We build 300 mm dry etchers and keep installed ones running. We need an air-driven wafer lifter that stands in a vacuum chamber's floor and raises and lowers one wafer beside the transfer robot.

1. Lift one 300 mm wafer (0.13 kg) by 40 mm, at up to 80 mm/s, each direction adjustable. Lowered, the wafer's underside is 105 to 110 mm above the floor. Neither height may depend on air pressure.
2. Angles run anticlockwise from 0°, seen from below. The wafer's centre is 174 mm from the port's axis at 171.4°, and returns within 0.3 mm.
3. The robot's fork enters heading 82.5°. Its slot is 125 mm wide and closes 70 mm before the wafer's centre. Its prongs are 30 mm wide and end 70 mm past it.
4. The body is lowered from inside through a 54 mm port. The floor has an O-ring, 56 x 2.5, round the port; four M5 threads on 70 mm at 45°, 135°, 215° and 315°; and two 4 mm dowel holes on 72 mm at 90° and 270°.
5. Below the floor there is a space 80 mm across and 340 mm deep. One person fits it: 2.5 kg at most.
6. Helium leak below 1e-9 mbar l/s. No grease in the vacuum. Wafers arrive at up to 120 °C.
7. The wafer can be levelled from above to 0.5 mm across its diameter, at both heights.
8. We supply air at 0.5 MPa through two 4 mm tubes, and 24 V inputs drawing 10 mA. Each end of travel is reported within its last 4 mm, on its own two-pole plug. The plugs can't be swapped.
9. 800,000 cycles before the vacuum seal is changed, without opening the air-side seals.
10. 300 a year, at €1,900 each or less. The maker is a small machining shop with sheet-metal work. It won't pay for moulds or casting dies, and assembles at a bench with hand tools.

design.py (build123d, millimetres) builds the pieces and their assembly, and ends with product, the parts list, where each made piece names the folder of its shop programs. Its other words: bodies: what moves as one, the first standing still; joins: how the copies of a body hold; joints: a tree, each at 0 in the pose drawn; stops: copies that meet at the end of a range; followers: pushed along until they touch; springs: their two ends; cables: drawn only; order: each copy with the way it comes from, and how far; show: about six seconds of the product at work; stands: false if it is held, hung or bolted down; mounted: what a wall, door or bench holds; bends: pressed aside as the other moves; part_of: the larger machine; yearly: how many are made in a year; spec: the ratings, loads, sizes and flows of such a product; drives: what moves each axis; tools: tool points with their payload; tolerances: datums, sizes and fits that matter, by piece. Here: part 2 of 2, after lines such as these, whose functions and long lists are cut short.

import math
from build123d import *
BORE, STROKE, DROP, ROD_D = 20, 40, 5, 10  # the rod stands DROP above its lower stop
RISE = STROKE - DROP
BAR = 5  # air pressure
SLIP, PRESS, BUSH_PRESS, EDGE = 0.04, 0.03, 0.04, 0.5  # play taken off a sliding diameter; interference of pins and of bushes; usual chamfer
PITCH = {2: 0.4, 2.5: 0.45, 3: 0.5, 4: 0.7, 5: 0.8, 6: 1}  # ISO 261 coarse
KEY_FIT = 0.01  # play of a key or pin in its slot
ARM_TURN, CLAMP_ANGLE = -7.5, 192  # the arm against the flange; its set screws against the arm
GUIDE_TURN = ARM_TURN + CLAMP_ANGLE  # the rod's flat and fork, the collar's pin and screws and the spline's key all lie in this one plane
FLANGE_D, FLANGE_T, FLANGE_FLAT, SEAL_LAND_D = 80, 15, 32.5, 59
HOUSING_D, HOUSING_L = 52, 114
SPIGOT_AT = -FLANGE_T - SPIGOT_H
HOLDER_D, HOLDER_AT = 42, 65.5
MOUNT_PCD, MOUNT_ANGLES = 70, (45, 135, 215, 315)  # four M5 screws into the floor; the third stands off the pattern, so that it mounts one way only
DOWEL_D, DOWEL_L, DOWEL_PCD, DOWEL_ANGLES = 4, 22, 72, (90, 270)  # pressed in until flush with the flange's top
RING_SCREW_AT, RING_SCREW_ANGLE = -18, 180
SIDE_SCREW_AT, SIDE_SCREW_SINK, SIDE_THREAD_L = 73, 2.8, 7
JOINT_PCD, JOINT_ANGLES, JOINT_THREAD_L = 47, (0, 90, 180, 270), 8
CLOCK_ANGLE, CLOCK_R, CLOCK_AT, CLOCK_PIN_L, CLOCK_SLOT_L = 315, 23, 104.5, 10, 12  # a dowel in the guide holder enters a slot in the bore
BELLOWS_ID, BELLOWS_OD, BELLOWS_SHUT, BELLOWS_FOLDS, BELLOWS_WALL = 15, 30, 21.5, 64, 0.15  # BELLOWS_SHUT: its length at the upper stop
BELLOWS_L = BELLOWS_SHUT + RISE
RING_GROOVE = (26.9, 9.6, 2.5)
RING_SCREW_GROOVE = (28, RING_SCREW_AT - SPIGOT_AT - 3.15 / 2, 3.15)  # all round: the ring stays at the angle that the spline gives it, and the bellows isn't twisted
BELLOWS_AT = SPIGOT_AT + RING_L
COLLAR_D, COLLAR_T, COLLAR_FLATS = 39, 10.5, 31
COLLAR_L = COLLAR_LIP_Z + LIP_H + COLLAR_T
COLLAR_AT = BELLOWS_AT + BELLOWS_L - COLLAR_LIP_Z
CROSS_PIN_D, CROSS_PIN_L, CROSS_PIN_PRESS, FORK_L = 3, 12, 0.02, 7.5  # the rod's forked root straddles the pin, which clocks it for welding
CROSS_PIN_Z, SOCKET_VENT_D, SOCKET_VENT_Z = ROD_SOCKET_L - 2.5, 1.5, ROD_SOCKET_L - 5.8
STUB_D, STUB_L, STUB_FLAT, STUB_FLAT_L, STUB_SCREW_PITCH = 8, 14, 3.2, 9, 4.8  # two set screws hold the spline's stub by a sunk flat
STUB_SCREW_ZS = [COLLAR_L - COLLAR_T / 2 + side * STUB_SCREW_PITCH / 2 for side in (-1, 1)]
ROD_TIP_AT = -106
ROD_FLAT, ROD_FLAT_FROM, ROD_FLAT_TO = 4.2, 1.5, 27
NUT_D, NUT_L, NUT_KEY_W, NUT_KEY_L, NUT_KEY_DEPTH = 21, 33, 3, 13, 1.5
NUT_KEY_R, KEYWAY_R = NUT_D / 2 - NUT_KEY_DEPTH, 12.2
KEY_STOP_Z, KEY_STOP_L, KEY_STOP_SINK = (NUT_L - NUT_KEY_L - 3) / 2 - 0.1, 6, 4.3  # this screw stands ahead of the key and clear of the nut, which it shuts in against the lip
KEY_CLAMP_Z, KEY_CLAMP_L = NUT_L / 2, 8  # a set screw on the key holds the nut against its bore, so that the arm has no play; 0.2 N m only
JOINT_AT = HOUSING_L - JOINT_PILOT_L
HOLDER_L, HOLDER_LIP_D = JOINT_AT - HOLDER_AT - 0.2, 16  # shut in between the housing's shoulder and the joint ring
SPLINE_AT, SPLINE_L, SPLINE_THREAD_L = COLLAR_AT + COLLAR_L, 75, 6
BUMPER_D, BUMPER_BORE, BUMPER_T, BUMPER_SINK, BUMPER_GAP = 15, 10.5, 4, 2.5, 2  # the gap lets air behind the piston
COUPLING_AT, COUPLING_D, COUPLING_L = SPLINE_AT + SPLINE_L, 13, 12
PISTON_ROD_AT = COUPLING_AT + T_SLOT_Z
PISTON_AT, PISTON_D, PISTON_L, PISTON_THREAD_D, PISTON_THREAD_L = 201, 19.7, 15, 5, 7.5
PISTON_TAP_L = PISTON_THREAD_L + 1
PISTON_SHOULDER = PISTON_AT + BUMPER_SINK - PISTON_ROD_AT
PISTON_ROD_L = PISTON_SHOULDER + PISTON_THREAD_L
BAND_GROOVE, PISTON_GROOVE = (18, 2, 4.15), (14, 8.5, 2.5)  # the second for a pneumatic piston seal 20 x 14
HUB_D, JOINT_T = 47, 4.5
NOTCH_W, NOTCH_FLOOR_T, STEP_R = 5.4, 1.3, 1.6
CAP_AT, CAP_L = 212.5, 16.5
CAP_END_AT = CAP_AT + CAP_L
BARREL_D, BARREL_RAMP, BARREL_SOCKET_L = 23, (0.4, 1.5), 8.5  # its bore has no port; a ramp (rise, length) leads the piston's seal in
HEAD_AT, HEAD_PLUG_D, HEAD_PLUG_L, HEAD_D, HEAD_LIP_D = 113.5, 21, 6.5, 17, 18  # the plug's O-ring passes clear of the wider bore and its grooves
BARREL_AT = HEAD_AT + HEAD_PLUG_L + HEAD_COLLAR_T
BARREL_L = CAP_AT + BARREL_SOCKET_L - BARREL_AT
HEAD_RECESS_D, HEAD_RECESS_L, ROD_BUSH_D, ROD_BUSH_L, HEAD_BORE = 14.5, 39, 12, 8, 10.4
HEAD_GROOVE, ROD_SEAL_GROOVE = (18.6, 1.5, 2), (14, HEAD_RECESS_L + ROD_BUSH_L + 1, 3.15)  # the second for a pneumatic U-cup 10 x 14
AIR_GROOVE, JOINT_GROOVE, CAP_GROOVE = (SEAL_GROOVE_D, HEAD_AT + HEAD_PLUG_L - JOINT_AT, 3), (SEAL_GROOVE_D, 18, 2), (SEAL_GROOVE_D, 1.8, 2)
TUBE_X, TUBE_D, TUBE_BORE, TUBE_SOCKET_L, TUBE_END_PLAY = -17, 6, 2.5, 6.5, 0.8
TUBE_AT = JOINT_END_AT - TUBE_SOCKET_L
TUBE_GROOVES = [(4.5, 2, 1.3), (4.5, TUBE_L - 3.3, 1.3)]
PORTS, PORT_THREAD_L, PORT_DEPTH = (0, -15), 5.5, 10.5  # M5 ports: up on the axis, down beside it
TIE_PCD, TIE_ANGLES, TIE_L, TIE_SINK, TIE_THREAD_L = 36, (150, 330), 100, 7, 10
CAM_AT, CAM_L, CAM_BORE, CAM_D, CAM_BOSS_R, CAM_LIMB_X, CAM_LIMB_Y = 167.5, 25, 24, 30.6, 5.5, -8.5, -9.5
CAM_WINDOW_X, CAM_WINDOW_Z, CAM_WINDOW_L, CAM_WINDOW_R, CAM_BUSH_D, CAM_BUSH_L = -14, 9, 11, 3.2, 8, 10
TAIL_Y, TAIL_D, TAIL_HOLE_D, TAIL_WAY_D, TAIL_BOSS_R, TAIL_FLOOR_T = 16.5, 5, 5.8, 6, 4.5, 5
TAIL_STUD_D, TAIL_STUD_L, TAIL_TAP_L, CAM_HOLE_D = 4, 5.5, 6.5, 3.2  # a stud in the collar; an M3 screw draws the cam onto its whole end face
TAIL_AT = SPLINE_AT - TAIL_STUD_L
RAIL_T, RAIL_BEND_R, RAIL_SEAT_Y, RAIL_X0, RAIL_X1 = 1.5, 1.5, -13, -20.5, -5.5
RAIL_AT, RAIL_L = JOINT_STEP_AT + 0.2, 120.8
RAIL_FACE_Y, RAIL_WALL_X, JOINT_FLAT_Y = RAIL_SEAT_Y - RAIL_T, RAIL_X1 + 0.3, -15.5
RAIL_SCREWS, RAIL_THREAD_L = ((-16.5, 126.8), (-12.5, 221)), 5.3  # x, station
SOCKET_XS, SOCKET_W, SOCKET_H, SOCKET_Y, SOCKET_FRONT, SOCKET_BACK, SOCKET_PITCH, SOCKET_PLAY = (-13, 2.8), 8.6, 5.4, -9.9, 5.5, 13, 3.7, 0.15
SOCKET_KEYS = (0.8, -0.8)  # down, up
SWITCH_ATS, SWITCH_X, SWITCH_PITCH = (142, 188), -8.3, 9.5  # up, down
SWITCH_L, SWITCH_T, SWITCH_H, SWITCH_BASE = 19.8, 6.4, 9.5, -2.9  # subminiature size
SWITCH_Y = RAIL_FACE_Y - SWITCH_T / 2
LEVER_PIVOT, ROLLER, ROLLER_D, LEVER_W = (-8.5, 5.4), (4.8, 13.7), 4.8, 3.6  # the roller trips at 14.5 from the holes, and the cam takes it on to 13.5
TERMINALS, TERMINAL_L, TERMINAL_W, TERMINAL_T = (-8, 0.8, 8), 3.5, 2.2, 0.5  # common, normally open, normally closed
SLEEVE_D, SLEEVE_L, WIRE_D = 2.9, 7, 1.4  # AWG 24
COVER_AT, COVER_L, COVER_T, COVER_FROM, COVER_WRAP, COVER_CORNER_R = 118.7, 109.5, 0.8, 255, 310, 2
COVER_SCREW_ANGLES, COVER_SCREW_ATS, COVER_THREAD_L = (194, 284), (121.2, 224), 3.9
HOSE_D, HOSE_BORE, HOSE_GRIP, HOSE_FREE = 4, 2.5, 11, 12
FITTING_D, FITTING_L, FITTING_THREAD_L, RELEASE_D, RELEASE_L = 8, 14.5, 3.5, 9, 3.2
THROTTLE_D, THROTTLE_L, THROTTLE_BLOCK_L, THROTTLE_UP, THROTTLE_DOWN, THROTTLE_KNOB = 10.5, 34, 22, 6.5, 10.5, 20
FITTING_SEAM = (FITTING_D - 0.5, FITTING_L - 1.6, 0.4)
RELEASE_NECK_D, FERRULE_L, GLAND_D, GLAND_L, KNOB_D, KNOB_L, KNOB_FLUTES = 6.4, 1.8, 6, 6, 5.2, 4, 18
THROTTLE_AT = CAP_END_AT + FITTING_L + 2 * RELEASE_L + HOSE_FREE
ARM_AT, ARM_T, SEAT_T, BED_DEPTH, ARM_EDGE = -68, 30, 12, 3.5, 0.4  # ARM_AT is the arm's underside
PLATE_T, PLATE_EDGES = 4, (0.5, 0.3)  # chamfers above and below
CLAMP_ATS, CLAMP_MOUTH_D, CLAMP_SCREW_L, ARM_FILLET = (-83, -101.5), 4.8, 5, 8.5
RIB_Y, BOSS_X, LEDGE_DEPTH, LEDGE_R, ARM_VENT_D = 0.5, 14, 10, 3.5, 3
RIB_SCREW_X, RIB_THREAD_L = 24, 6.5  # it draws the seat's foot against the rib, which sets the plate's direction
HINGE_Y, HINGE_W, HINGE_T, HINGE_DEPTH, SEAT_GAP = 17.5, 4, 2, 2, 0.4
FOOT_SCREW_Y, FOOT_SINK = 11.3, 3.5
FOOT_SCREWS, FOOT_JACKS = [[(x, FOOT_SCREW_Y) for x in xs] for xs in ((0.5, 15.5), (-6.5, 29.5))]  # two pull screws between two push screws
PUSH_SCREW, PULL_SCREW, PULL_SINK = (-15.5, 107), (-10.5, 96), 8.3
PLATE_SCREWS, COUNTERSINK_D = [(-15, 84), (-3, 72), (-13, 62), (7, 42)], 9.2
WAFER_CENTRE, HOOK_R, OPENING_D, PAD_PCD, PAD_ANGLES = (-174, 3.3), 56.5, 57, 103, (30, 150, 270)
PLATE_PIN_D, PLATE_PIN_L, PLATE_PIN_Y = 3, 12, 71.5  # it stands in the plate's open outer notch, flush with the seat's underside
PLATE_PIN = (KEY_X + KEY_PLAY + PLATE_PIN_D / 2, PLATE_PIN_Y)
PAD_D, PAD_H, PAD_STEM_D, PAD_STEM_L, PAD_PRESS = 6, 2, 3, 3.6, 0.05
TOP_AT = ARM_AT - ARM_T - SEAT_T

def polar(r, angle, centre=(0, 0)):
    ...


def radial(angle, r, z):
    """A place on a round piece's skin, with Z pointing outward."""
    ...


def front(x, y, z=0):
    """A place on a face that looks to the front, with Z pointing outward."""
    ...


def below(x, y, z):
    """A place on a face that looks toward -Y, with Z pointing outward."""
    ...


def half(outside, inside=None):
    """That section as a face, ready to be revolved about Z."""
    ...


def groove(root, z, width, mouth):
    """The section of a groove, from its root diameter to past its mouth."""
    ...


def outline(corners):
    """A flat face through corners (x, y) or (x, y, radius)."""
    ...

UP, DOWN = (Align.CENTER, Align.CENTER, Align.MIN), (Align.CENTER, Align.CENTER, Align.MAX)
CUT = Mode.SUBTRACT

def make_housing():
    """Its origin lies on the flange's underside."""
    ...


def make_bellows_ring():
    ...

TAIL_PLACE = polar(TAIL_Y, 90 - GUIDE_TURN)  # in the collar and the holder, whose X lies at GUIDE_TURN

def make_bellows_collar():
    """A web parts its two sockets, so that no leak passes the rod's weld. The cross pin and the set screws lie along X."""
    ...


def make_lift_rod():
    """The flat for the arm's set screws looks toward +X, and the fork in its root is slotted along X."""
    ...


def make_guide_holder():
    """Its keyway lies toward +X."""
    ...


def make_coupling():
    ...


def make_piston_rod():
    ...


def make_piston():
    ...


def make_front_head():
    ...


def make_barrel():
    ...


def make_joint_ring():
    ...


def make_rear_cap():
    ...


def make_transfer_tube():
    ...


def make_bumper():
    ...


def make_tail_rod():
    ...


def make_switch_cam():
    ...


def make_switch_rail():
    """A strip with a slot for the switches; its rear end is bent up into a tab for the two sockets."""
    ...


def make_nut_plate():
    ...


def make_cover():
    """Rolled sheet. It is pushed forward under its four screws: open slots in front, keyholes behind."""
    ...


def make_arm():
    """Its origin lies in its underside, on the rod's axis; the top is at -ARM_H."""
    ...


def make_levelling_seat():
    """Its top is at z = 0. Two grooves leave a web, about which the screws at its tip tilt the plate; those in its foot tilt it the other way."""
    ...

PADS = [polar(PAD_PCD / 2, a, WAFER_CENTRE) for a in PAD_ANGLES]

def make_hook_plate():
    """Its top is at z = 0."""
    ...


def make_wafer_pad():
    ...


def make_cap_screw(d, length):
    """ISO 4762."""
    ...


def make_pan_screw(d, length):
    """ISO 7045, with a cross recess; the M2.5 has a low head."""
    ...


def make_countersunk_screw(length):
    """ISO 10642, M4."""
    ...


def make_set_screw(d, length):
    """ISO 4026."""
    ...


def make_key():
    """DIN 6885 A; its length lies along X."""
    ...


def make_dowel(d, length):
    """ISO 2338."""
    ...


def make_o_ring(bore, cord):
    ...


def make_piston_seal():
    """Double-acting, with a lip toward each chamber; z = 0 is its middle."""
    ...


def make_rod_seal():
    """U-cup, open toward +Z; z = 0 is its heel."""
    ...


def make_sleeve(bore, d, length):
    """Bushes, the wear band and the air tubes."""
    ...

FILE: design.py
def make_bellows():
    rise = (BELLOWS_L - BELLOWS_WALL) / (2 * BELLOWS_FOLDS)
    skin = []
    for side in (0, 1):
        points = []
        for k in range(2 * BELLOWS_FOLDS + 1):
            z, rim = k * rise + BELLOWS_WALL / 2, k % 2 == 0
            d, inward = (BELLOWS_OD, -1) if rim else (BELLOWS_ID, 1)
            if rim == bool(side) or k in (0, 2 * BELLOWS_FOLDS):
                ends = [(d, z - BELLOWS_WALL / 2), (d, z + BELLOWS_WALL / 2)]
                points += ends if 0 < k < 2 * BELLOWS_FOLDS else [ends[(k == 0) == bool(side)]]
            else:
                points.append((d + inward * BELLOWS_WALL / rise * (BELLOWS_OD - BELLOWS_ID) / 2, z))
        skin.append(points)
    with BuildPart() as bellows:
        revolve(half(skin[1], skin[0]), Axis.Z)
    return bellows.part


def make_spline_shaft():
    """z = 0 is the shoulder of its stub, whose flat looks toward +X; the far end is threaded M6. Its maker machines both ends to order."""
    with BuildPart() as shaft:
        revolve(half([(STUB_D - 0.02, -STUB_L, EDGE), (STUB_D - 0.02, 0), (ROD_D, 0), (ROD_D, SPLINE_L), (6, SPLINE_L), (6, SPLINE_L + SPLINE_THREAD_L, 0.6)]), Axis.Z)
        with PolarLocations(ROD_D / 2 + 0.3, 4, 45):
            Cylinder(1, SPLINE_L, align=UP, mode=CUT)
        with Locations((STUB_FLAT + STUB_D / 2, 0, -COLLAR_T / 2)):
            Box(STUB_D, STUB_D, STUB_FLAT_L, mode=CUT)
    return shaft.part


def make_spline_nut():
    with BuildPart() as nut:
        revolve(half([(NUT_D - 0.02, 0, EDGE), (NUT_D - 0.02, NUT_L, EDGE)], [(ROD_D + 0.1, 0), (ROD_D + 0.1, NUT_L)]), Axis.Z)
        with PolarLocations(ROD_D / 2 + 0.3, 4, 45):
            Cylinder(0.98, NUT_L, align=UP)
        with BuildSketch(Plane(radial(0, NUT_D / 2, NUT_L / 2))):
            SlotOverall(NUT_KEY_L + KEY_FIT, NUT_KEY_W + KEY_FIT)
        extrude(amount=-NUT_KEY_DEPTH, mode=CUT)
    return nut.part


def make_switch_case():
    """X along it, Y from the terminals to the lever; its origin lies midway between its holes."""
    with BuildPart() as case:
        with Locations((0, SWITCH_BASE + SWITCH_H / 2)):
            Box(SWITCH_L, SWITCH_H, SWITCH_T)
        with GridLocations(SWITCH_PITCH, 0, 2, 1):
            Cylinder(2.35 / 2, SWITCH_T, mode=CUT)
        with Locations((LEVER_PIVOT[0], LEVER_PIVOT[1] + 0.5)):
            Box(2.2, 3, LEVER_W + 0.2, mode=CUT)
        with Locations(LEVER_PIVOT):
            Cylinder(0.53, SWITCH_T, mode=CUT)
    return case.part


def make_switch_lever():
    (x0, y0), (x1, y1), top = LEVER_PIVOT, ROLLER, SWITCH_BASE + SWITCH_H + 0.4
    with BuildPart() as lever:
        add(Solid.extrude(outline([(x0 - 0.3, y0), (x0 + 0.3, y0), (x0 + 0.3, top), (x1 + 1, y1 - 3), (x1 + 1, y1), (x1 - 1, y1), (x1 - 1, y1 - 2.9), (x0 - 0.3, top + 0.3)]).moved(Pos(0, 0, -LEVER_W / 2)), (0, 0, LEVER_W)))
        with Locations(LEVER_PIVOT):
            Cylinder(0.5, SWITCH_T)
        with Locations(ROLLER):
            Cylinder(ROLLER_D / 2, LEVER_W - 0.4)
    return lever.part


def make_switch_terminal():
    with BuildPart() as terminal:
        Box(TERMINAL_T, TERMINAL_W, TERMINAL_L, align=UP)
        with Locations(radial(0, 0, TERMINAL_L - 1.2)):
            Cylinder(0.6, TERMINAL_T, mode=CUT)
    return terminal.part


def make_wire_sleeve():
    with BuildPart() as sleeve:
        Cylinder(SLEEVE_D / 2, SLEEVE_L, align=UP)
        Cylinder(WIRE_D / 2 + 0.05, SLEEVE_L, align=UP, mode=CUT)
        Box(TERMINAL_T, TERMINAL_W, TERMINAL_L, align=UP, mode=CUT)
    return sleeve.part


def make_socket(key_x):
    """z = 0 is the tab's rear face. Its collar bears there, and two barbs catch in front of the tab. A rib at key_x admits only its own plug."""
    with BuildPart() as socket:
        with Locations((0, 0, -SOCKET_FRONT)):
            Box(SOCKET_W, SOCKET_H, SOCKET_FRONT + SOCKET_BACK, align=UP)
        with BuildSketch(Plane.XZ):
            for side in (-1, 1):
                x = side * SOCKET_W / 2
                add(outline([(x, 0), (x + side * 2, 0), (x + side * 2, 2), (x, SOCKET_BACK - 3)]))
                add(outline([(x, -RAIL_T - SOCKET_PLAY), (x + side * 0.6, -RAIL_T - SOCKET_PLAY), (x, -SOCKET_FRONT + 1)]))
        extrude(amount=1.5, both=True)
        with Locations((0, 0, SOCKET_BACK)):
            Box(SOCKET_W - 1.6, SOCKET_H - 1.6, 8, align=DOWN, mode=CUT)
        with Locations((key_x, SOCKET_H / 2 - 1.1, SOCKET_BACK)):
            Box(1, 0.8, 8, align=DOWN)
        with Locations([(side * SOCKET_PITCH / 2, 0, -SOCKET_FRONT) for side in (-1, 1)]):
            Cylinder(WIRE_D / 2 + 0.2, 3, align=UP, mode=CUT)
        with Locations([(side * SOCKET_PITCH / 2, 0, SOCKET_BACK - 8) for side in (-1, 1)]):
            Cylinder(0.6, 6, align=UP)
    return socket.part


def make_fitting():
    """Straight push-in fitting, M5, with a round body; z = 0 is its sealing face."""
    grip_z = FITTING_L + RELEASE_L - HOSE_GRIP
    with BuildPart() as fitting:
        revolve(half([(5, -FITTING_THREAD_L, EDGE), (5, 0), (FITTING_D, 0, 0.3), (FITTING_D, FITTING_L, 0.4)], [(HOSE_BORE, -FITTING_THREAD_L), (HOSE_BORE, grip_z), (HOSE_D, grip_z), (HOSE_D, FITTING_L)]), Axis.Z)
        revolve(groove(*FITTING_SEAM, FITTING_D), Axis.Z, mode=CUT)
    return fitting.part


def release_outline(z):
    return [(RELEASE_NECK_D, z + 1.2), (RELEASE_D, z + 1.2, 0.3), (RELEASE_D, z + RELEASE_L, 0.6)]


def make_release_ring():
    with BuildPart() as ring:
        revolve(half([(RELEASE_NECK_D, 0), *release_outline(0)], [(HOSE_D, 0), (HOSE_D, RELEASE_L, 0.4)]), Axis.Z)
    return ring.part


def make_throttle_body():
    """Inline speed controller with its release rings; its origin lies in its middle, and its needle points to -Y."""
    end = THROTTLE_L / 2
    grip = end + RELEASE_L - HOSE_GRIP
    with BuildPart() as body:
        revolve(half([(THROTTLE_D - 0.6, 0), (THROTTLE_D - 0.6, end - FERRULE_L), (RELEASE_NECK_D, end - FERRULE_L), (RELEASE_NECK_D, end), (RELEASE_NECK_D + 1, end), (RELEASE_NECK_D + 1, end + 1.2), *release_outline(end)[1:]]), Axis.Z)
        mirror(about=Plane.XY)
        with BuildSketch(Plane.YZ):
            with Locations(((THROTTLE_UP - THROTTLE_DOWN) / 2, 0)):
                RectangleRounded(THROTTLE_UP + THROTTLE_DOWN, THROTTLE_BLOCK_L, 3)
            with Locations([(3 - THROTTLE_DOWN, side * (THROTTLE_BLOCK_L / 2 - 3.5)) for side in (-1, 1)]):
                Circle(3.2 / 2, mode=CUT)
        extrude(amount=THROTTLE_D / 2, both=True)
        Cylinder(HOSE_BORE / 2, THROTTLE_L, mode=CUT)
        with Locations(Pos(0, 0, grip), front(0, 0, -grip)):
            Cylinder(HOSE_D / 2, HOSE_GRIP, align=UP, mode=CUT)
        with Locations(below(0, -THROTTLE_DOWN, 0)):
            Cylinder(GLAND_D / 2, GLAND_L, align=DOWN, mode=CUT)
    return body.part


def make_throttle_needle():
    """Gland, lock nut and knob; z = 0 is the body's underside."""
    high = THROTTLE_KNOB - THROTTLE_DOWN
    with BuildPart() as needle:
        revolve(half([(GLAND_D + 2 * PRESS, -GLAND_L, 0.3), (GLAND_D + 2 * PRESS, 0), (7.5, 0), (7.5, 1.5), (3, 1.5), (3, high - KNOB_L), (KNOB_D, high - KNOB_L, 0.4), (KNOB_D, high, 0.4)]), Axis.Z)
        with BuildSketch(Plane.XY.offset(high)):
            with PolarLocations(KNOB_D / 2, KNOB_FLUTES):
                Rectangle(0.3, 0.3, rotation=45)
        extrude(amount=-KNOB_L, mode=CUT)
        with BuildSketch(Plane.XY.offset(1.5)):
            RegularPolygon(7 / 2, 6, major_radius=False)
        extrude(amount=2)
    return needle.part


# ---------------------------------------------------------------- places
AXIS_HEIGHT = FLANGE_D / 2


def at(station, x=0, y=0, turn=0):
    """A place in the body: Z along the rod, at that station."""
    return Location(Plane((station, x, AXIS_HEIGHT + y), x_dir=(0, 1, 0), z_dir=(1, 0, 0))) * Rot(0, 0, turn)


def point(station, x=0, y=0):
    return [station, x, AXIS_HEIGHT + y]


def way(angle):
    return [0, *polar(1, angle)]


def middle(start, cut):
    """The station of a groove's middle."""
    return start + cut[1] + cut[2] / 2


HOLDER = at(HOLDER_AT, turn=GUIDE_TURN)
COLLAR = at(COLLAR_AT, turn=GUIDE_TURN)
BODY, ARM, TOP = at(0), at(ARM_AT, turn=ARM_TURN), at(TOP_AT, turn=ARM_TURN)
PLATE = TOP * Pos(0, 0, BED_DEPTH - PLATE_T)
SWITCHES = [Pos(*point(station, SWITCH_X, SWITCH_Y)) * Rot(0, flip, 0) for station, flip in zip(SWITCH_ATS, (180, 0))]
TERMINAL_PLACES = [[switch * below(x, SWITCH_BASE, 0) for x in TERMINALS] for switch in SWITCHES]
SOCKET_AT, THROTTLE_MIDDLE = RAIL_AT + RAIL_L, THROTTLE_AT + THROTTLE_L / 2
THROTTLE_ENDS = [at(THROTTLE_MIDDLE, x) * Rot(flip, 0, 0) for x in PORTS for flip in (180, 0)]
HOSE_AT, HOSE_L = CAP_END_AT + FITTING_L + RELEASE_L - HOSE_GRIP, 2 * HOSE_GRIP + HOSE_FREE

if __name__ == "__main__":
    bumper, dowel, pad, nut_plate = make_bumper(), make_dowel(DOWEL_D, DOWEL_L), make_wafer_pad(), make_nut_plate()
    case, lever, terminal, sleeve = make_switch_case(), make_switch_lever(), make_switch_terminal(), make_wire_sleeve()
    fitting, release, hose = make_fitting(), make_release_ring(), make_sleeve(HOSE_BORE, HOSE_D + 0.1, HOSE_L)
    throttle, needle, ferrule = make_throttle_body(), make_throttle_needle(), make_sleeve(RELEASE_NECK_D, RELEASE_D, FERRULE_L)
    barrel_seal, tube_seal = make_o_ring(22.5, 1.5), make_o_ring(4.5, 1)
    joint_screw, tie_screw, foot_screw, plate_screw = make_cap_screw(2.5, 8), make_cap_screw(4, TIE_L), make_cap_screw(3, 16), make_countersunk_screw(10)
    push_screw, clamp_screw = make_set_screw(4, 8), make_set_screw(4, CLAMP_SCREW_L)
    rail_screw, cover_screw, switch_screw = make_pan_screw(3, 6), make_pan_screw(2.5, 4), make_pan_screw(2, 10)
    assembly = Compound(children=[
        BODY * make_housing(),  # Housing-1
        *[at(-FLANGE_T, *polar(DOWEL_PCD / 2, a)) * dowel for a in DOWEL_ANGLES],  # Flange dowel
        at(SPIGOT_AT) * make_bellows_ring(),  # Bellows ring-1
        at(middle(SPIGOT_AT, RING_GROOVE)) * make_o_ring(26.5, 2),  # Bellows ring O-ring-1
        BODY * radial(RING_SCREW_ANGLE, RING_SCREW_GROOVE[0] / 2 + 5, RING_SCREW_AT) * make_set_screw(3, 5),  # Ring set screw-1
        at(BELLOWS_AT) * make_bellows(),  # Bellows-1
        COLLAR * make_bellows_collar(),  # Bellows collar-1
        COLLAR * radial(0, -CROSS_PIN_L / 2, CROSS_PIN_Z) * make_dowel(CROSS_PIN_D, CROSS_PIN_L),  # Cross pin-1
        at(ROD_TIP_AT, turn=GUIDE_TURN) * make_lift_rod(),  # Lift rod-1
        at(SPLINE_AT, turn=GUIDE_TURN) * make_spline_shaft(),  # Spline shaft-1
        *[COLLAR * radial(0, STUB_FLAT + 8, z) * push_screw for z in STUB_SCREW_ZS],  # Collar set screw
        HOLDER * make_spline_nut(),  # Spline nut-1
        HOLDER * radial(0, NUT_KEY_R, NUT_L / 2) * make_key(),  # Spline nut key-1
        HOLDER * make_guide_holder(),  # Guide holder-1
        HOLDER * radial(0, HOLDER_D / 2 - KEY_STOP_SINK, KEY_STOP_Z) * make_cap_screw(3, KEY_STOP_L),  # Key stop screw-1
        HOLDER * radial(0, NUT_KEY_R + NUT_KEY_W + KEY_CLAMP_L, KEY_CLAMP_Z) * make_set_screw(3, KEY_CLAMP_L),  # Key set screw-1
        BODY * radial(CLOCK_ANGLE, CLOCK_R - CLOCK_PIN_L, CLOCK_AT) * make_dowel(DOWEL_D, CLOCK_PIN_L),  # Holder dowel-1
        BODY * radial(0, HOUSING_D / 2 - SIDE_SCREW_SINK, SIDE_SCREW_AT) * make_cap_screw(3, 8),  # Side screw-1
        at(COUPLING_AT) * make_coupling(),  # Floating coupling-1
        at(PISTON_ROD_AT) * make_piston_rod(),  # Piston rod-1
        at(PISTON_AT) * make_piston(),  # Piston-1
        at(middle(PISTON_AT, PISTON_GROOVE)) * make_piston_seal(),  # Piston seal-1
        at(middle(PISTON_AT, BAND_GROOVE) - 2) * make_sleeve(BAND_GROOVE[0], BORE - 0.06, 4),  # Wear band-1
        at(JOINT_AT) * make_joint_ring(),  # Joint ring-1
        *[at(HOUSING_L + NOTCH_FLOOR_T, *polar(JOINT_PCD / 2, a)) * joint_screw for a in JOINT_ANGLES],  # Joint screw
        at(HEAD_AT) * make_front_head(),  # Front head-1
        at(middle(HEAD_AT, HEAD_GROOVE)) * make_o_ring(18.5, 1.5),  # Head O-ring-1
        at(HEAD_AT + HEAD_RECESS_L) * make_sleeve(ROD_D, ROD_BUSH_D + BUSH_PRESS, ROD_BUSH_L),  # Rod bush-1
        at(HEAD_AT + ROD_SEAL_GROOVE[1]) * make_rod_seal(),  # Rod seal-1
        *[at(station) * bumper for station in (PISTON_AT + BUMPER_SINK - BUMPER_T, CAP_AT + BARREL_SOCKET_L + BUMPER_SINK - BUMPER_T)],  # Bumper
        at(BARREL_AT) * make_barrel(),  # Cylinder barrel-1
        *[at(station) * barrel_seal for station in (middle(JOINT_AT, JOINT_GROOVE), middle(CAP_AT, CAP_GROOVE))],  # Barrel O-ring
        at(TUBE_AT, TUBE_X) * make_transfer_tube(),  # Transfer tube-1
        *[at(middle(TUBE_AT, cut), TUBE_X) * tube_seal for cut in TUBE_GROOVES],  # Tube O-ring
        at(CAP_AT) * make_rear_cap(),  # Rear cap-1
        *[at(CAP_END_AT - TIE_SINK, *polar(TIE_PCD / 2, a)) * tie_screw for a in TIE_ANGLES],  # Tie screw
        at(TAIL_AT, 0, TAIL_Y) * make_tail_rod(),  # Tail rod-1
        at(CAM_AT) * make_switch_cam(),  # Switch cam-1
        at(CAM_AT + CAM_L - CAM_BUSH_L, TUBE_X) * make_sleeve(TUBE_D + 0.05, CAM_BUSH_D + BUSH_PRESS, CAM_BUSH_L),  # Cam bush-1
        at(CAM_AT + CAM_L, 0, TAIL_Y) * make_cap_screw(3, 10),  # Cam screw-1
        at(RAIL_AT) * make_switch_rail(),  # Switch rail-1
        *[BODY * below(x, RAIL_FACE_Y, station) * rail_screw for x, station in RAIL_SCREWS],  # Rail screw
        *[place * case for place in SWITCHES],  # Limit switch
        *[place * lever for place in SWITCHES],  # Switch lever
        *[place * terminal for places in TERMINAL_PLACES for place in places],  # Switch terminal
        *[place * sleeve for places in TERMINAL_PLACES for place in places[:2]],  # Wire sleeve
        *[Pos(*point(station, SWITCH_X, RAIL_SEAT_Y)) * nut_plate for station in SWITCH_ATS],  # Nut plate
        *[BODY * below(SWITCH_X, RAIL_FACE_Y - SWITCH_T, station + side * SWITCH_PITCH / 2) * switch_screw for station in SWITCH_ATS for side in (-1, 1)],  # Switch screw
        at(SOCKET_AT, SOCKET_XS[0], SOCKET_Y) * make_socket(SOCKET_KEYS[0]),  # Down signal socket-1
        at(SOCKET_AT, SOCKET_XS[1], SOCKET_Y) * make_socket(SOCKET_KEYS[1]),  # Up signal socket-1
        at(COVER_AT) * make_cover(),  # Cover-1
        *[BODY * radial(a, HUB_D / 2 + COVER_T, station) * cover_screw for station in COVER_SCREW_ATS for a in COVER_SCREW_ANGLES],  # Cover screw
        *[at(CAP_END_AT, x) * fitting for x in PORTS],  # Air fitting
        *[at(CAP_END_AT + FITTING_L, x) * release for x in PORTS],  # Fitting release ring
        *[at(HOSE_AT, x) * hose for x in PORTS],  # Air tube
        *[at(THROTTLE_MIDDLE, x) * throttle for x in PORTS],  # Speed controller
        *[at(THROTTLE_MIDDLE, x) * below(0, -THROTTLE_DOWN, 0) * needle for x in PORTS],  # Controller needle
        *[end * Pos(0, 0, THROTTLE_L / 2 - FERRULE_L) * ferrule for end in THROTTLE_ENDS],  # Controller ferrule
        ARM * make_arm(),  # Arm-1
        *[ARM * radial(CLAMP_ANGLE, ROD_FLAT + CLAMP_SCREW_L, station - ARM_AT) * clamp_screw for station in CLAMP_ATS],  # Arm set screw
        TOP * make_levelling_seat(),  # Levelling seat-1
        TOP * Pos(*PLATE_PIN, SEAT_T - SEAT_GAP - PLATE_PIN_L) * make_dowel(PLATE_PIN_D, PLATE_PIN_L),  # Plate pin-1
        TOP * below(RIB_SCREW_X, RIB_Y, SEAT_T / 2) * make_cap_screw(3, 12),  # Rib screw-1
        *[TOP * front(x, y, FOOT_SINK) * foot_screw for x, y in FOOT_SCREWS],  # Foot screw
        *[TOP * front(x, y, SEAT_T - 8) * push_screw for x, y in (PUSH_SCREW, *FOOT_JACKS)],  # Levelling push screw
        TOP * front(*PULL_SCREW, PULL_SINK) * make_cap_screw(4, 12),  # Levelling pull screw-1
        PLATE * make_hook_plate(),  # Hook plate-1
        *[PLATE * front(x, y, (COUNTERSINK_D - 8.96) / 2) * plate_screw for x, y in PLATE_SCREWS],  # Plate screw
        *[PLATE * Pos(x, y, -PAD_H) * pad for x, y in PADS],  # Wafer pad
    ])


# ---------------------------------------------------------------- product
def made(folder, material, finish, *threads):
    return {"folder": folder, "material": material, "finish": finish, **({"threads": list(threads)} if threads else {})}


def thread(d, start, end, male, place=(0, 0)):
    return {"male": male, "d": d, "pitch": PITCH[d], "from": [*place, start], "to": [*place, end]}

def bought(name, finish, material, grams=None, **more):
    return {"bought": name, "finish": finish, "material": material, **({"grams": grams} if grams else {}), **more}


def standard(name, finish="stainless steel"):
    return {"bought": name, "finish": finish}


def o_ring(size, material="rubber NBR"):
    return {"bought": f"ORING {size}", "finish": "black rubber", "material": material}


def copies(name, *numbers):
    return [f"{name}-{n}" for n in numbers]


def put(names, source=None, travel=30, **more):
    return {"put": names if isinstance(names, list) else [names], **({"from": source, "travel": travel} if source else {}), **more}


def stretched(*names):
    """Seals and bands that are opened over a land, or folded into a groove."""
    return {"put": list(names), "in_place": "opened"}


def wire(colour, switch, terminal, socket, pole, route):
    """From a switch's terminal along the route to a pole of a socket."""
    start = (TERMINAL_PLACES[switch][terminal] * Pos(0, 0, TERMINAL_L)).position
    end = point(SOCKET_AT - SOCKET_FRONT + 3, SOCKET_XS[socket] + pole * SOCKET_PITCH / 2, SOCKET_Y)
    return {"d": WIRE_D, "finish": f"{colour} plastic", "through": [["frame", list(start), [0, -1, 0]], *[["frame", point(*p)] for p in route], ["frame", end, [1, 0, 0]]]}


AL, SS303, SS304, SS316 = "aluminium 6061-T6", "stainless steel 303", "stainless steel 304", "stainless steel 316"
SATIN, BRIGHT, DARK, RED, BLUE = "aluminium", "stainless steel", "#4b4b48 anodised aluminium", "#c8404c", "#2c4a8c"
SPLINE, SWITCH = "ball spline 10 mm, preloaded, nut 21 x 33", "subminiature microswitch with roller lever, SPDT, 3 A 250 V"
FITTING, THROTTLE = "push-in fitting M5 for tube 4", "inline speed controller for tube 4, meter-out"
REAR, FORE, UNDER = [1, 0, 0], [-1, 0, 0], [0, 0, -1]
LIFT_FORCE = round(BAR / 10 * math.pi * BORE ** 2 / 4)
WAFER = list((PLATE * Pos(*WAFER_CENTRE, -PAD_H)).position)
PIVOTS = [list((switch * Pos(*LEVER_PIVOT)).position) for switch in SWITCHES]
SOCKETS = ["Down signal socket-1", "Up signal socket-1"]
SWITCH_UNITS = [[f"Limit switch-{n}", f"Switch lever-{n}", *copies("Switch terminal", 3 * n - 2, 3 * n - 1, 3 * n)] for n in (1, 2)]
FITTING_UNITS = [[f"Air fitting-{n}", f"Fitting release ring-{n}"] for n in (1, 2)]
THROTTLE_UNITS = [[f"Speed controller-{n}", f"Controller needle-{n}", *copies("Controller ferrule", 2 * n - 1, 2 * n)] for n in (1, 2)]

product = {
    "name": "Pneumatic vacuum wafer lifter robot",
    "yearly": 300,
    "pieces": {
        "Housing": made("housing", AL, SATIN),
        "Bellows ring": made("bellows_ring", SS316, BRIGHT),
        "Bellows collar": made("bellows_collar", SS316, BRIGHT, thread(TAIL_STUD_D, COLLAR_L, COLLAR_L - TAIL_STUD_L - 0.5, False, TAIL_PLACE)),
        "Lift rod": made("lift_rod", SS316, "polished stainless steel"),
        "Guide holder": made("guide_holder", AL, SATIN),
        "Floating coupling": made("coupling", SS303, BRIGHT),
        "Piston rod": made("piston_rod", SS303, BRIGHT, thread(PISTON_THREAD_D, PISTON_SHOULDER, PISTON_ROD_L, True)),
        "Piston": made("piston", AL, SATIN, thread(PISTON_THREAD_D, BUMPER_SINK, BUMPER_SINK + PISTON_TAP_L, False)),
        "Front head": made("front_head", AL, SATIN),
        "Cylinder barrel": made("barrel", AL, DARK),
        "Joint ring": made("joint_ring", AL, SATIN),
        "Rear cap": made("rear_cap", AL, SATIN),
        "Transfer tube": made("transfer_tube", SS304, BRIGHT),
        "Bumper": made("bumper", "foam", "black rubber"),  # microcellular polyurethane, about 17 N/mm
        "Tail rod": made("tail_rod", SS303, BRIGHT, thread(TAIL_STUD_D, 0, TAIL_STUD_L, True)),
        "Switch cam": made("switch_cam", AL, SATIN),
        "Switch rail": made("switch_rail", SS304, BRIGHT),
        "Nut plate": made("nut_plate", SS304, BRIGHT),
        "Cover": made("cover", SS304, BRIGHT),
        "Arm": made("arm", AL, SATIN),
        "Levelling seat": made("levelling_seat", AL, SATIN),
        "Hook plate": made("hook_plate", AL, DARK),
        "Wafer pad": made("wafer_pad", "PPSU", "#b8a888 plastic"),
        "Bellows": bought(f"edge-welded bellows AM350, 15 x 30, {BELLOWS_FOLDS} convolutions, stroke 44, 1 million cycles", BRIGHT, SS316, 44, flexible=True),
        "Spline shaft": bought(SPLINE, "steel", "bearing steel 100Cr6", 48, threads=[thread(6, SPLINE_L, SPLINE_L + SPLINE_THREAD_L, True)]),
        "Spline nut": bought(SPLINE, "steel", "bearing steel 100Cr6", 54),
        "Rod bush": bought("wrapped bronze bush ISO 3547, PTFE-lined, 10 x 12 x 8", "bronze", "sintered bronze"),
        "Cam bush": bought("wrapped bronze bush ISO 3547, PTFE-lined, 6 x 8 x 10", "bronze", "sintered bronze"),
        "Wear band": bought("split wear band 20 x 18 x 4, PTFE", "white plastic", "PTFE", flexible=True),
        "Spline nut key": bought("parallel key DIN 6885 A 3 x 3 x 13", "steel", "steel C45"),
        "Bellows ring O-ring": o_ring("26.5x2", "rubber FKM"),
        "Piston seal": bought("pneumatic piston lip seal, double-acting, 20 x 14 x 2.2, NBR", "black rubber", "rubber NBR"),
        "Rod seal": bought("pneumatic rod lip seal, U-cup 10 x 14 x 2.8, NBR", "black rubber", "rubber NBR"),
        "Head O-ring": o_ring("18.5x1.5"),
        "Barrel O-ring": o_ring("22.5x1.5"),
        "Tube O-ring": o_ring("4.5x1"),
        "Limit switch": bought(SWITCH, "black plastic", "PBT-GF30", 1.4),
        "Switch lever": bought(SWITCH, BRIGHT, SS304, 0.3),
        "Switch terminal": bought(SWITCH, "brass", "brass C260"),
        "Wire sleeve": bought("heat-shrink sleeve 3 x 7", "black rubber", "rubber"),
        "Down signal socket": bought("panel socket, 2 poles, key A, snap-in, 24 V 3 A", "#f0eee0 plastic", "PA6", 1),
        "Up signal socket": bought("panel socket, 2 poles, key B, snap-in, 24 V 3 A", "#f0eee0 plastic", "PA6", 1),
        "Air fitting": bought(FITTING, "nickel", "brass C360", 4, threads=[thread(5, 0, -FITTING_THREAD_L, True)]),  # it seals on a captive gasket
        "Fitting release ring": bought(FITTING, "black plastic", "acetal (POM)"),
        "Air tube": bought("polyurethane tube 4 x 2.5", "#e2b81e plastic", "TPU"),
        "Speed controller": bought(THROTTLE, "black plastic", "PBT-GF30", 8),
        "Controller needle": bought(THROTTLE, "nickel", "brass C360"),
        "Controller ferrule": bought(THROTTLE, "nickel", "brass C360"),
        "Flange dowel": standard("ISO2338 4x22"),
        "Holder dowel": standard("ISO2338 4x10"),
        "Cross pin": standard("ISO2338 3x12"),
        "Plate pin": standard("ISO2338 3x12"),
        "Ring set screw": standard("ISO4026 M3x5", "blackened steel"),
        "Collar set screw": standard("ISO4026 M4x8"),
        "Key stop screw": standard("ISO4762 M3x6"),
        "Key set screw": standard("ISO4026 M3x8"),
        "Side screw": standard("ISO4762 M3x8"),
        "Joint screw": standard("ISO4762 M2.5x8"),
        "Tie screw": standard("ISO4762 M4x100"),
        "Cam screw": standard("ISO4762 M3x10"),
        "Rail screw": standard("ISO7045 M3x6", "#cfc090 zinc steel"),
        "Switch screw": standard("ISO7045 M2x10", "zinc steel"),
        "Cover screw": bought("low pan head screw M2.5x4, cross recess", "blackened steel", SS304, threads=[thread(2.5, 0, -4, True)]),
        "Arm set screw": standard("ISO4026 M4x5"),
        "Rib screw": standard("ISO4762 M3x12"),  # vented along its axis for vacuum
        "Foot screw": standard("ISO4762 M3x16"),  # vented along its axis for vacuum
        "Levelling push screw": standard("ISO4026 M4x8"),
        "Levelling pull screw": standard("ISO4762 M4x12"),  # vented along its axis for vacuum
        "Plate screw": standard("ISO10642 M4x10"),
    },
    "bodies": {
        "frame": ["Housing-1"],
        "carriage": ["Lift rod-1", "Bellows collar-1", "Spline shaft-1", "Cross pin-1", *copies("Collar set screw", 1, 2), "Floating coupling-1", "Piston rod-1", "Piston-1", "Piston seal-1", "Wear band-1", "Bumper-1",
                     "Tail rod-1", "Switch cam-1", "Cam bush-1", "Cam screw-1", "Arm-1", *copies("Arm set screw", 1, 2), "Levelling seat-1", "Plate pin-1", "Rib screw-1", *copies("Foot screw", 1, 2),
                     *copies("Levelling push screw", 1, 2, 3), "Levelling pull screw-1", "Hook plate-1", *copies("Plate screw", 1, 2, 3, 4), *copies("Wafer pad", 1, 2, 3)],
        "up lever": ["Switch lever-1"],
        "down lever": ["Switch lever-2"],
    },
    "joins": [
        ["Lift rod-1", "Bellows collar-1", "weld"],  # TIG, on the vacuum side
        ["Bellows-1", "Bellows ring-1", "weld"],
        ["Cross pin-1", "Bellows collar-1", "press"], ["Rod bush-1", "Front head-1", "press"], ["Cam bush-1", "Switch cam-1", "press"],
        ["Holder dowel-1", "Guide holder-1", "press"], ["Plate pin-1", "Levelling seat-1", "press"], ["Bumper-1", "Piston-1", "glue"], ["Bumper-2", "Rear cap-1", "glue"],
        *[[name, "Housing-1", "press"] for name in copies("Flange dowel", 1, 2)],
        *[[name, "Hook plate-1", "press"] for name in copies("Wafer pad", 1, 2, 3)],
        *[[name, "Switch rail-1", "snap"] for name in SOCKETS],
        *[[f"Wire sleeve-{n}", f"Switch terminal-{t}", "crimp"] for n, t in enumerate((1, 2, 4, 5), 1)],  # shrunk by heat over the soldered leads
        *[[f"Air tube-{n}", f"{grip}-{n}", "press"] for n in (1, 2) for grip in ("Air fitting", "Speed controller")],
        *[[f"Controller needle-{n}", f"Speed controller-{n}", "press"] for n in (1, 2)],  # its gland is pressed in by the valve's maker; the needle turns in it
    ],
    "joints": [
        {"name": "lift", "type": "slide", "on": "frame", "moves": "carriage", "at": point(HOLDER_AT + NUT_L / 2), "axis": FORE, "range": [-DROP, RISE]},
        {"name": "up switch", "type": "hinge", "on": "frame", "moves": "up lever", "at": PIVOTS[0], "axis": [0, 0, 1], "range": [0, 13]},
        {"name": "down switch", "type": "hinge", "on": "frame", "moves": "down lever", "at": PIVOTS[1], "axis": [0, 0, -1], "range": [0, 13]},
    ],
    "stops": [{"joint": "lift", "at": RISE, "between": ["Piston-1", "Front head-1"]}, {"joint": "lift", "at": -DROP, "between": ["Piston-1", "Rear cap-1"]}],
    "bends": [["Bumper-1", "Front head-1"], ["Bumper-2", "Piston-1"]],
    "followers": [{"joint": "up switch", "between": ["Switch lever-1", "Switch cam-1"], "toward": -1}, {"joint": "down switch", "between": ["Switch lever-2", "Switch cam-1"], "toward": -1}],
    "springs": [{"copy": "Bellows-1", "from": ["frame", point(BELLOWS_AT)], "to": ["carriage", point(BELLOWS_AT + BELLOWS_L)]}],
    "drives": [{"joint": "lift", "by": ["Cylinder barrel-1", "Piston-1"], "rated": LIFT_FORCE, "peak": LIFT_FORCE, "speed": 80, "brake": False}],  # upward; downward it gives 118 N, against 40 N of vacuum
    "tools": [{"on": "Hook plate-1", "at": WAFER, "payload_kg": 0.13}],
    # Air, 0.5 MPa from the host's five-port valve: up by speed controller 1 into the rear chamber, down by speed controller 2 and the transfer tube.
    # Signals, 24 V DC and 10 mA from the host's inputs: each switch on its own, differently keyed socket; blue is common, red normally open.
    # The host's stop circuit drops its valve. The lifter has no motor, brake, encoder or board.
    "cables": [
        wire(BLUE, 0, 0, 1, -1, [(151, -18.5, -17.5), (155, -23.5, -16.5), (165, -25.5, -15), (177, -25, -18), (193, -23, -18.5), (208, -19, -20), (220, -12, -23), (229, -3, -25.5), (233, 0.5, -22), (233.5, 1, -16), (235.5, 1, -11.5)]),
        wire(RED, 0, 1, 1, 1, [(142, -19, -18), (147, -24, -18), (159, -25.5, -17.5), (176, -24, -20), (193, -22, -20.5), (207, -18, -22), (218, -11, -24.5), (228, 0.5, -26.5), (233, 4.5, -22), (233.5, 4.5, -16), (235.5, 4.5, -11.5)]),
        wire(BLUE, 1, 0, 0, -1, [(180, -19, -17.3), (180, -26, -13), (182, -29, -7.5), (190, -29.5, -5), (201, -28, -9), (213, -24, -15), (223, -17.5, -19.5), (229, -9, -21.5), (231, -3, -17), (231.5, -4, -11.5), (233, -10, -9.5), (236.5, -14, -10)]),
        wire(RED, 1, 1, 0, 1, [(189, -19, -17.5), (189, -26, -15), (190, -31, -8), (195, -32, -3.5), (203, -30, -6.5), (213, -26.5, -13.5), (224, -19.5, -21.5), (233, -9, -23), (235, -2, -19), (235, -1, -13.5), (235, -5, -10), (237, -9.5, -10)]),
    ],
    # To change the bellows, the arm comes off and all behind the housing is drawn out as one; the collar then leaves its set screws and tail rod, and the cylinder stays shut.
    "order": [
        {"group": "cartridge", "steps": [
            put("Bellows collar-1"), put("Cross pin-1", way(GUIDE_TURN), 25), put("Lift rod-1", FORE, 20), put("Bellows-1", FORE, 160), put("Bellows ring-1", FORE, 110), stretched("Bellows ring O-ring-1"),
            put(["Spline shaft-1", "Spline nut-1"], REAR, 20), put(copies("Collar set screw", 1, 2), way(GUIDE_TURN), 15), put("Spline nut key-1", way(GUIDE_TURN), 5), put("Tail rod-1", REAR, 10),
            put("Guide holder-1", REAR, 140), put("Key stop screw-1", way(GUIDE_TURN), 15), put("Key set screw-1", way(GUIDE_TURN), 15), put("Holder dowel-1", way(CLOCK_ANGLE), 12)]},
        {"group": "head", "steps": [put("Front head-1"), put("Rod bush-1", FORE, 50), stretched("Rod seal-1", "Head O-ring-1")]},
        {"group": "piston", "steps": [put("Piston-1"), stretched("Piston seal-1", "Wear band-1"), put("Bumper-1", FORE, 5)]},
        {"group": "tube", "steps": [put("Transfer tube-1"), stretched("Tube O-ring-1")]},
        {"group": "cam", "steps": [put("Switch cam-1"), put("Cam bush-1", REAR, 15)]},
        {"group": "cap", "steps": [put("Rear cap-1"), put("Bumper-2", FORE, 10), stretched("Barrel O-ring-2")]},
        {"group": "rail", "steps": [
            put("Switch rail-1"), put(copies("Nut plate", 1, 2), [0, 0, 1], 10), *[put(unit, UNDER, 10) for unit in SWITCH_UNITS], put(copies("Switch screw", 1, 2, 3, 4), UNDER, 15),
            put(copies("Wire sleeve", 1, 2, 3, 4), way(180), 10), put(SOCKETS, REAR, 10)]},
        put("Housing-1"), put(copies("Flange dowel", 1, 2), FORE, 25), put("@cartridge", REAR, 225), put("Side screw-1", way(0), 12),
        put("Ring set screw-1", way(RING_SCREW_ANGLE), 10),  # once a push on the spline shaft has driven the ring home
        put("Floating coupling-1", REAR, 10), put("Piston rod-1", way(0), 20),  # coupling, piston, tail rod and the screws of collar, holder and cam take thread lock
        put("Joint ring-1", REAR, 100), put(copies("Joint screw", 1, 2, 3, 4), REAR, 25), put("@head", REAR, 100), stretched("Barrel O-ring-1"),
        put("@piston", REAR, 10), put("Cylinder barrel-1", REAR, 100), put("@tube", REAR, 10), put("@cam", REAR, 55), put("Cam screw-1", REAR, 12), stretched("Tube O-ring-2"),
        put("@cap", REAR, 10), put(copies("Tie screw", 1, 2), REAR, 110),
        put("@rail", UNDER, 25), put(copies("Rail screw", 1, 2), UNDER, 15),
        put("Cover-1", REAR, 145), *[put(copies("Cover screw", n, n + 2), way(a), 8) for n, a in enumerate(COVER_SCREW_ANGLES, 1)],
        *[put(unit, REAR, 35) for unit in FITTING_UNITS], put(copies("Air tube", 1, 2), REAR, 25), *[put(unit, REAR, 15) for unit in THROTTLE_UNITS],
        put("Arm-1", FORE, 45), put(copies("Arm set screw", 1, 2), way(GUIDE_TURN), 8),
        {"group": "seat", "steps": [put("Levelling seat-1"), put("Plate pin-1", FORE, 12)]},
        put("@seat", FORE, 15), put("Rib screw-1", way(ARM_TURN - 90), 15), put(copies("Foot screw", 1, 2), FORE, 25), put([*copies("Levelling push screw", 1, 2, 3), "Levelling pull screw-1"], FORE, 25),
        put("Hook plate-1", FORE, 8), put(copies("Plate screw", 1, 2, 3, 4), FORE, 15), put(copies("Wafer pad", 1, 2, 3), FORE, 8),
    ],
    "show": [{"move": {"lift": -DROP}, "seconds": 0.5}, {"move": {"lift": RISE}, "seconds": 1.5}, {"move": {"lift": RISE}, "seconds": 0.7},
             {"move": {"lift": -DROP}, "seconds": 1.5}, {"move": {"lift": RISE}, "seconds": 1}, {"move": {"lift": 0}, "seconds": 1}],
    "stands": False,
    "mounted": ["Housing-1"],
    "part_of": "300 mm dry etcher",
    "tolerances": {
        "Housing": {"general": "ISO 2768-mK", "datums": [[-SEAL_LAND_D / 2, 0, 0], [-HOLDER_D / 2, 0, CLOCK_AT]],
                    "features": [{"at": [-SEAL_LAND_D / 2, 0, 0], "place": 0.05, "ra": 0.8}, {"at": [0, 0, middle(SPIGOT_AT, RING_GROOVE)], "size": "H8", "ra": 0.8}, {"at": [0, 0, HOLDER_AT + HOLDER_L / 2], "size": "H7"},
                                 *[{"at": [*polar(DOWEL_PCD / 2, a), -FLANGE_T / 2], "position": 0.05} for a in DOWEL_ANGLES]]},
        "Cylinder barrel": {"general": "ISO 2768-mK", "features": [{"at": [0, 0, BARREL_L / 2], "size": "H8", "ra": 0.4}]},
    },
    "spec": {
        "grams": 2200,
        "volts": 24,
        "mates": [["Housing-1", f"PCD {MOUNT_PCD}"]],
        "work": [{"drive": "lift", "by": "fluid", "out": "lift", "travel": STROKE, "newtons": 60, "rated": LIFT_FORCE}],  # against weight, bellows and seals
        "loads": [{"in": "Cylinder barrel-1", "bar": BAR}, {"on": "Hook plate-1", "newtons": 1.3, "way": REAR, "at": WAFER}],
        "flows": [{"of": "air", "bar": BAR, "in": point(THROTTLE_AT + THROTTLE_L, PORTS[0]), "out": point(PISTON_AT + PISTON_L + 2), "bore": 2},
                  {"of": "air", "bar": BAR, "in": point(THROTTLE_AT + THROTTLE_L, PORTS[1]), "out": point(PISTON_AT - 10, 0, 7.5)}],
    },
}
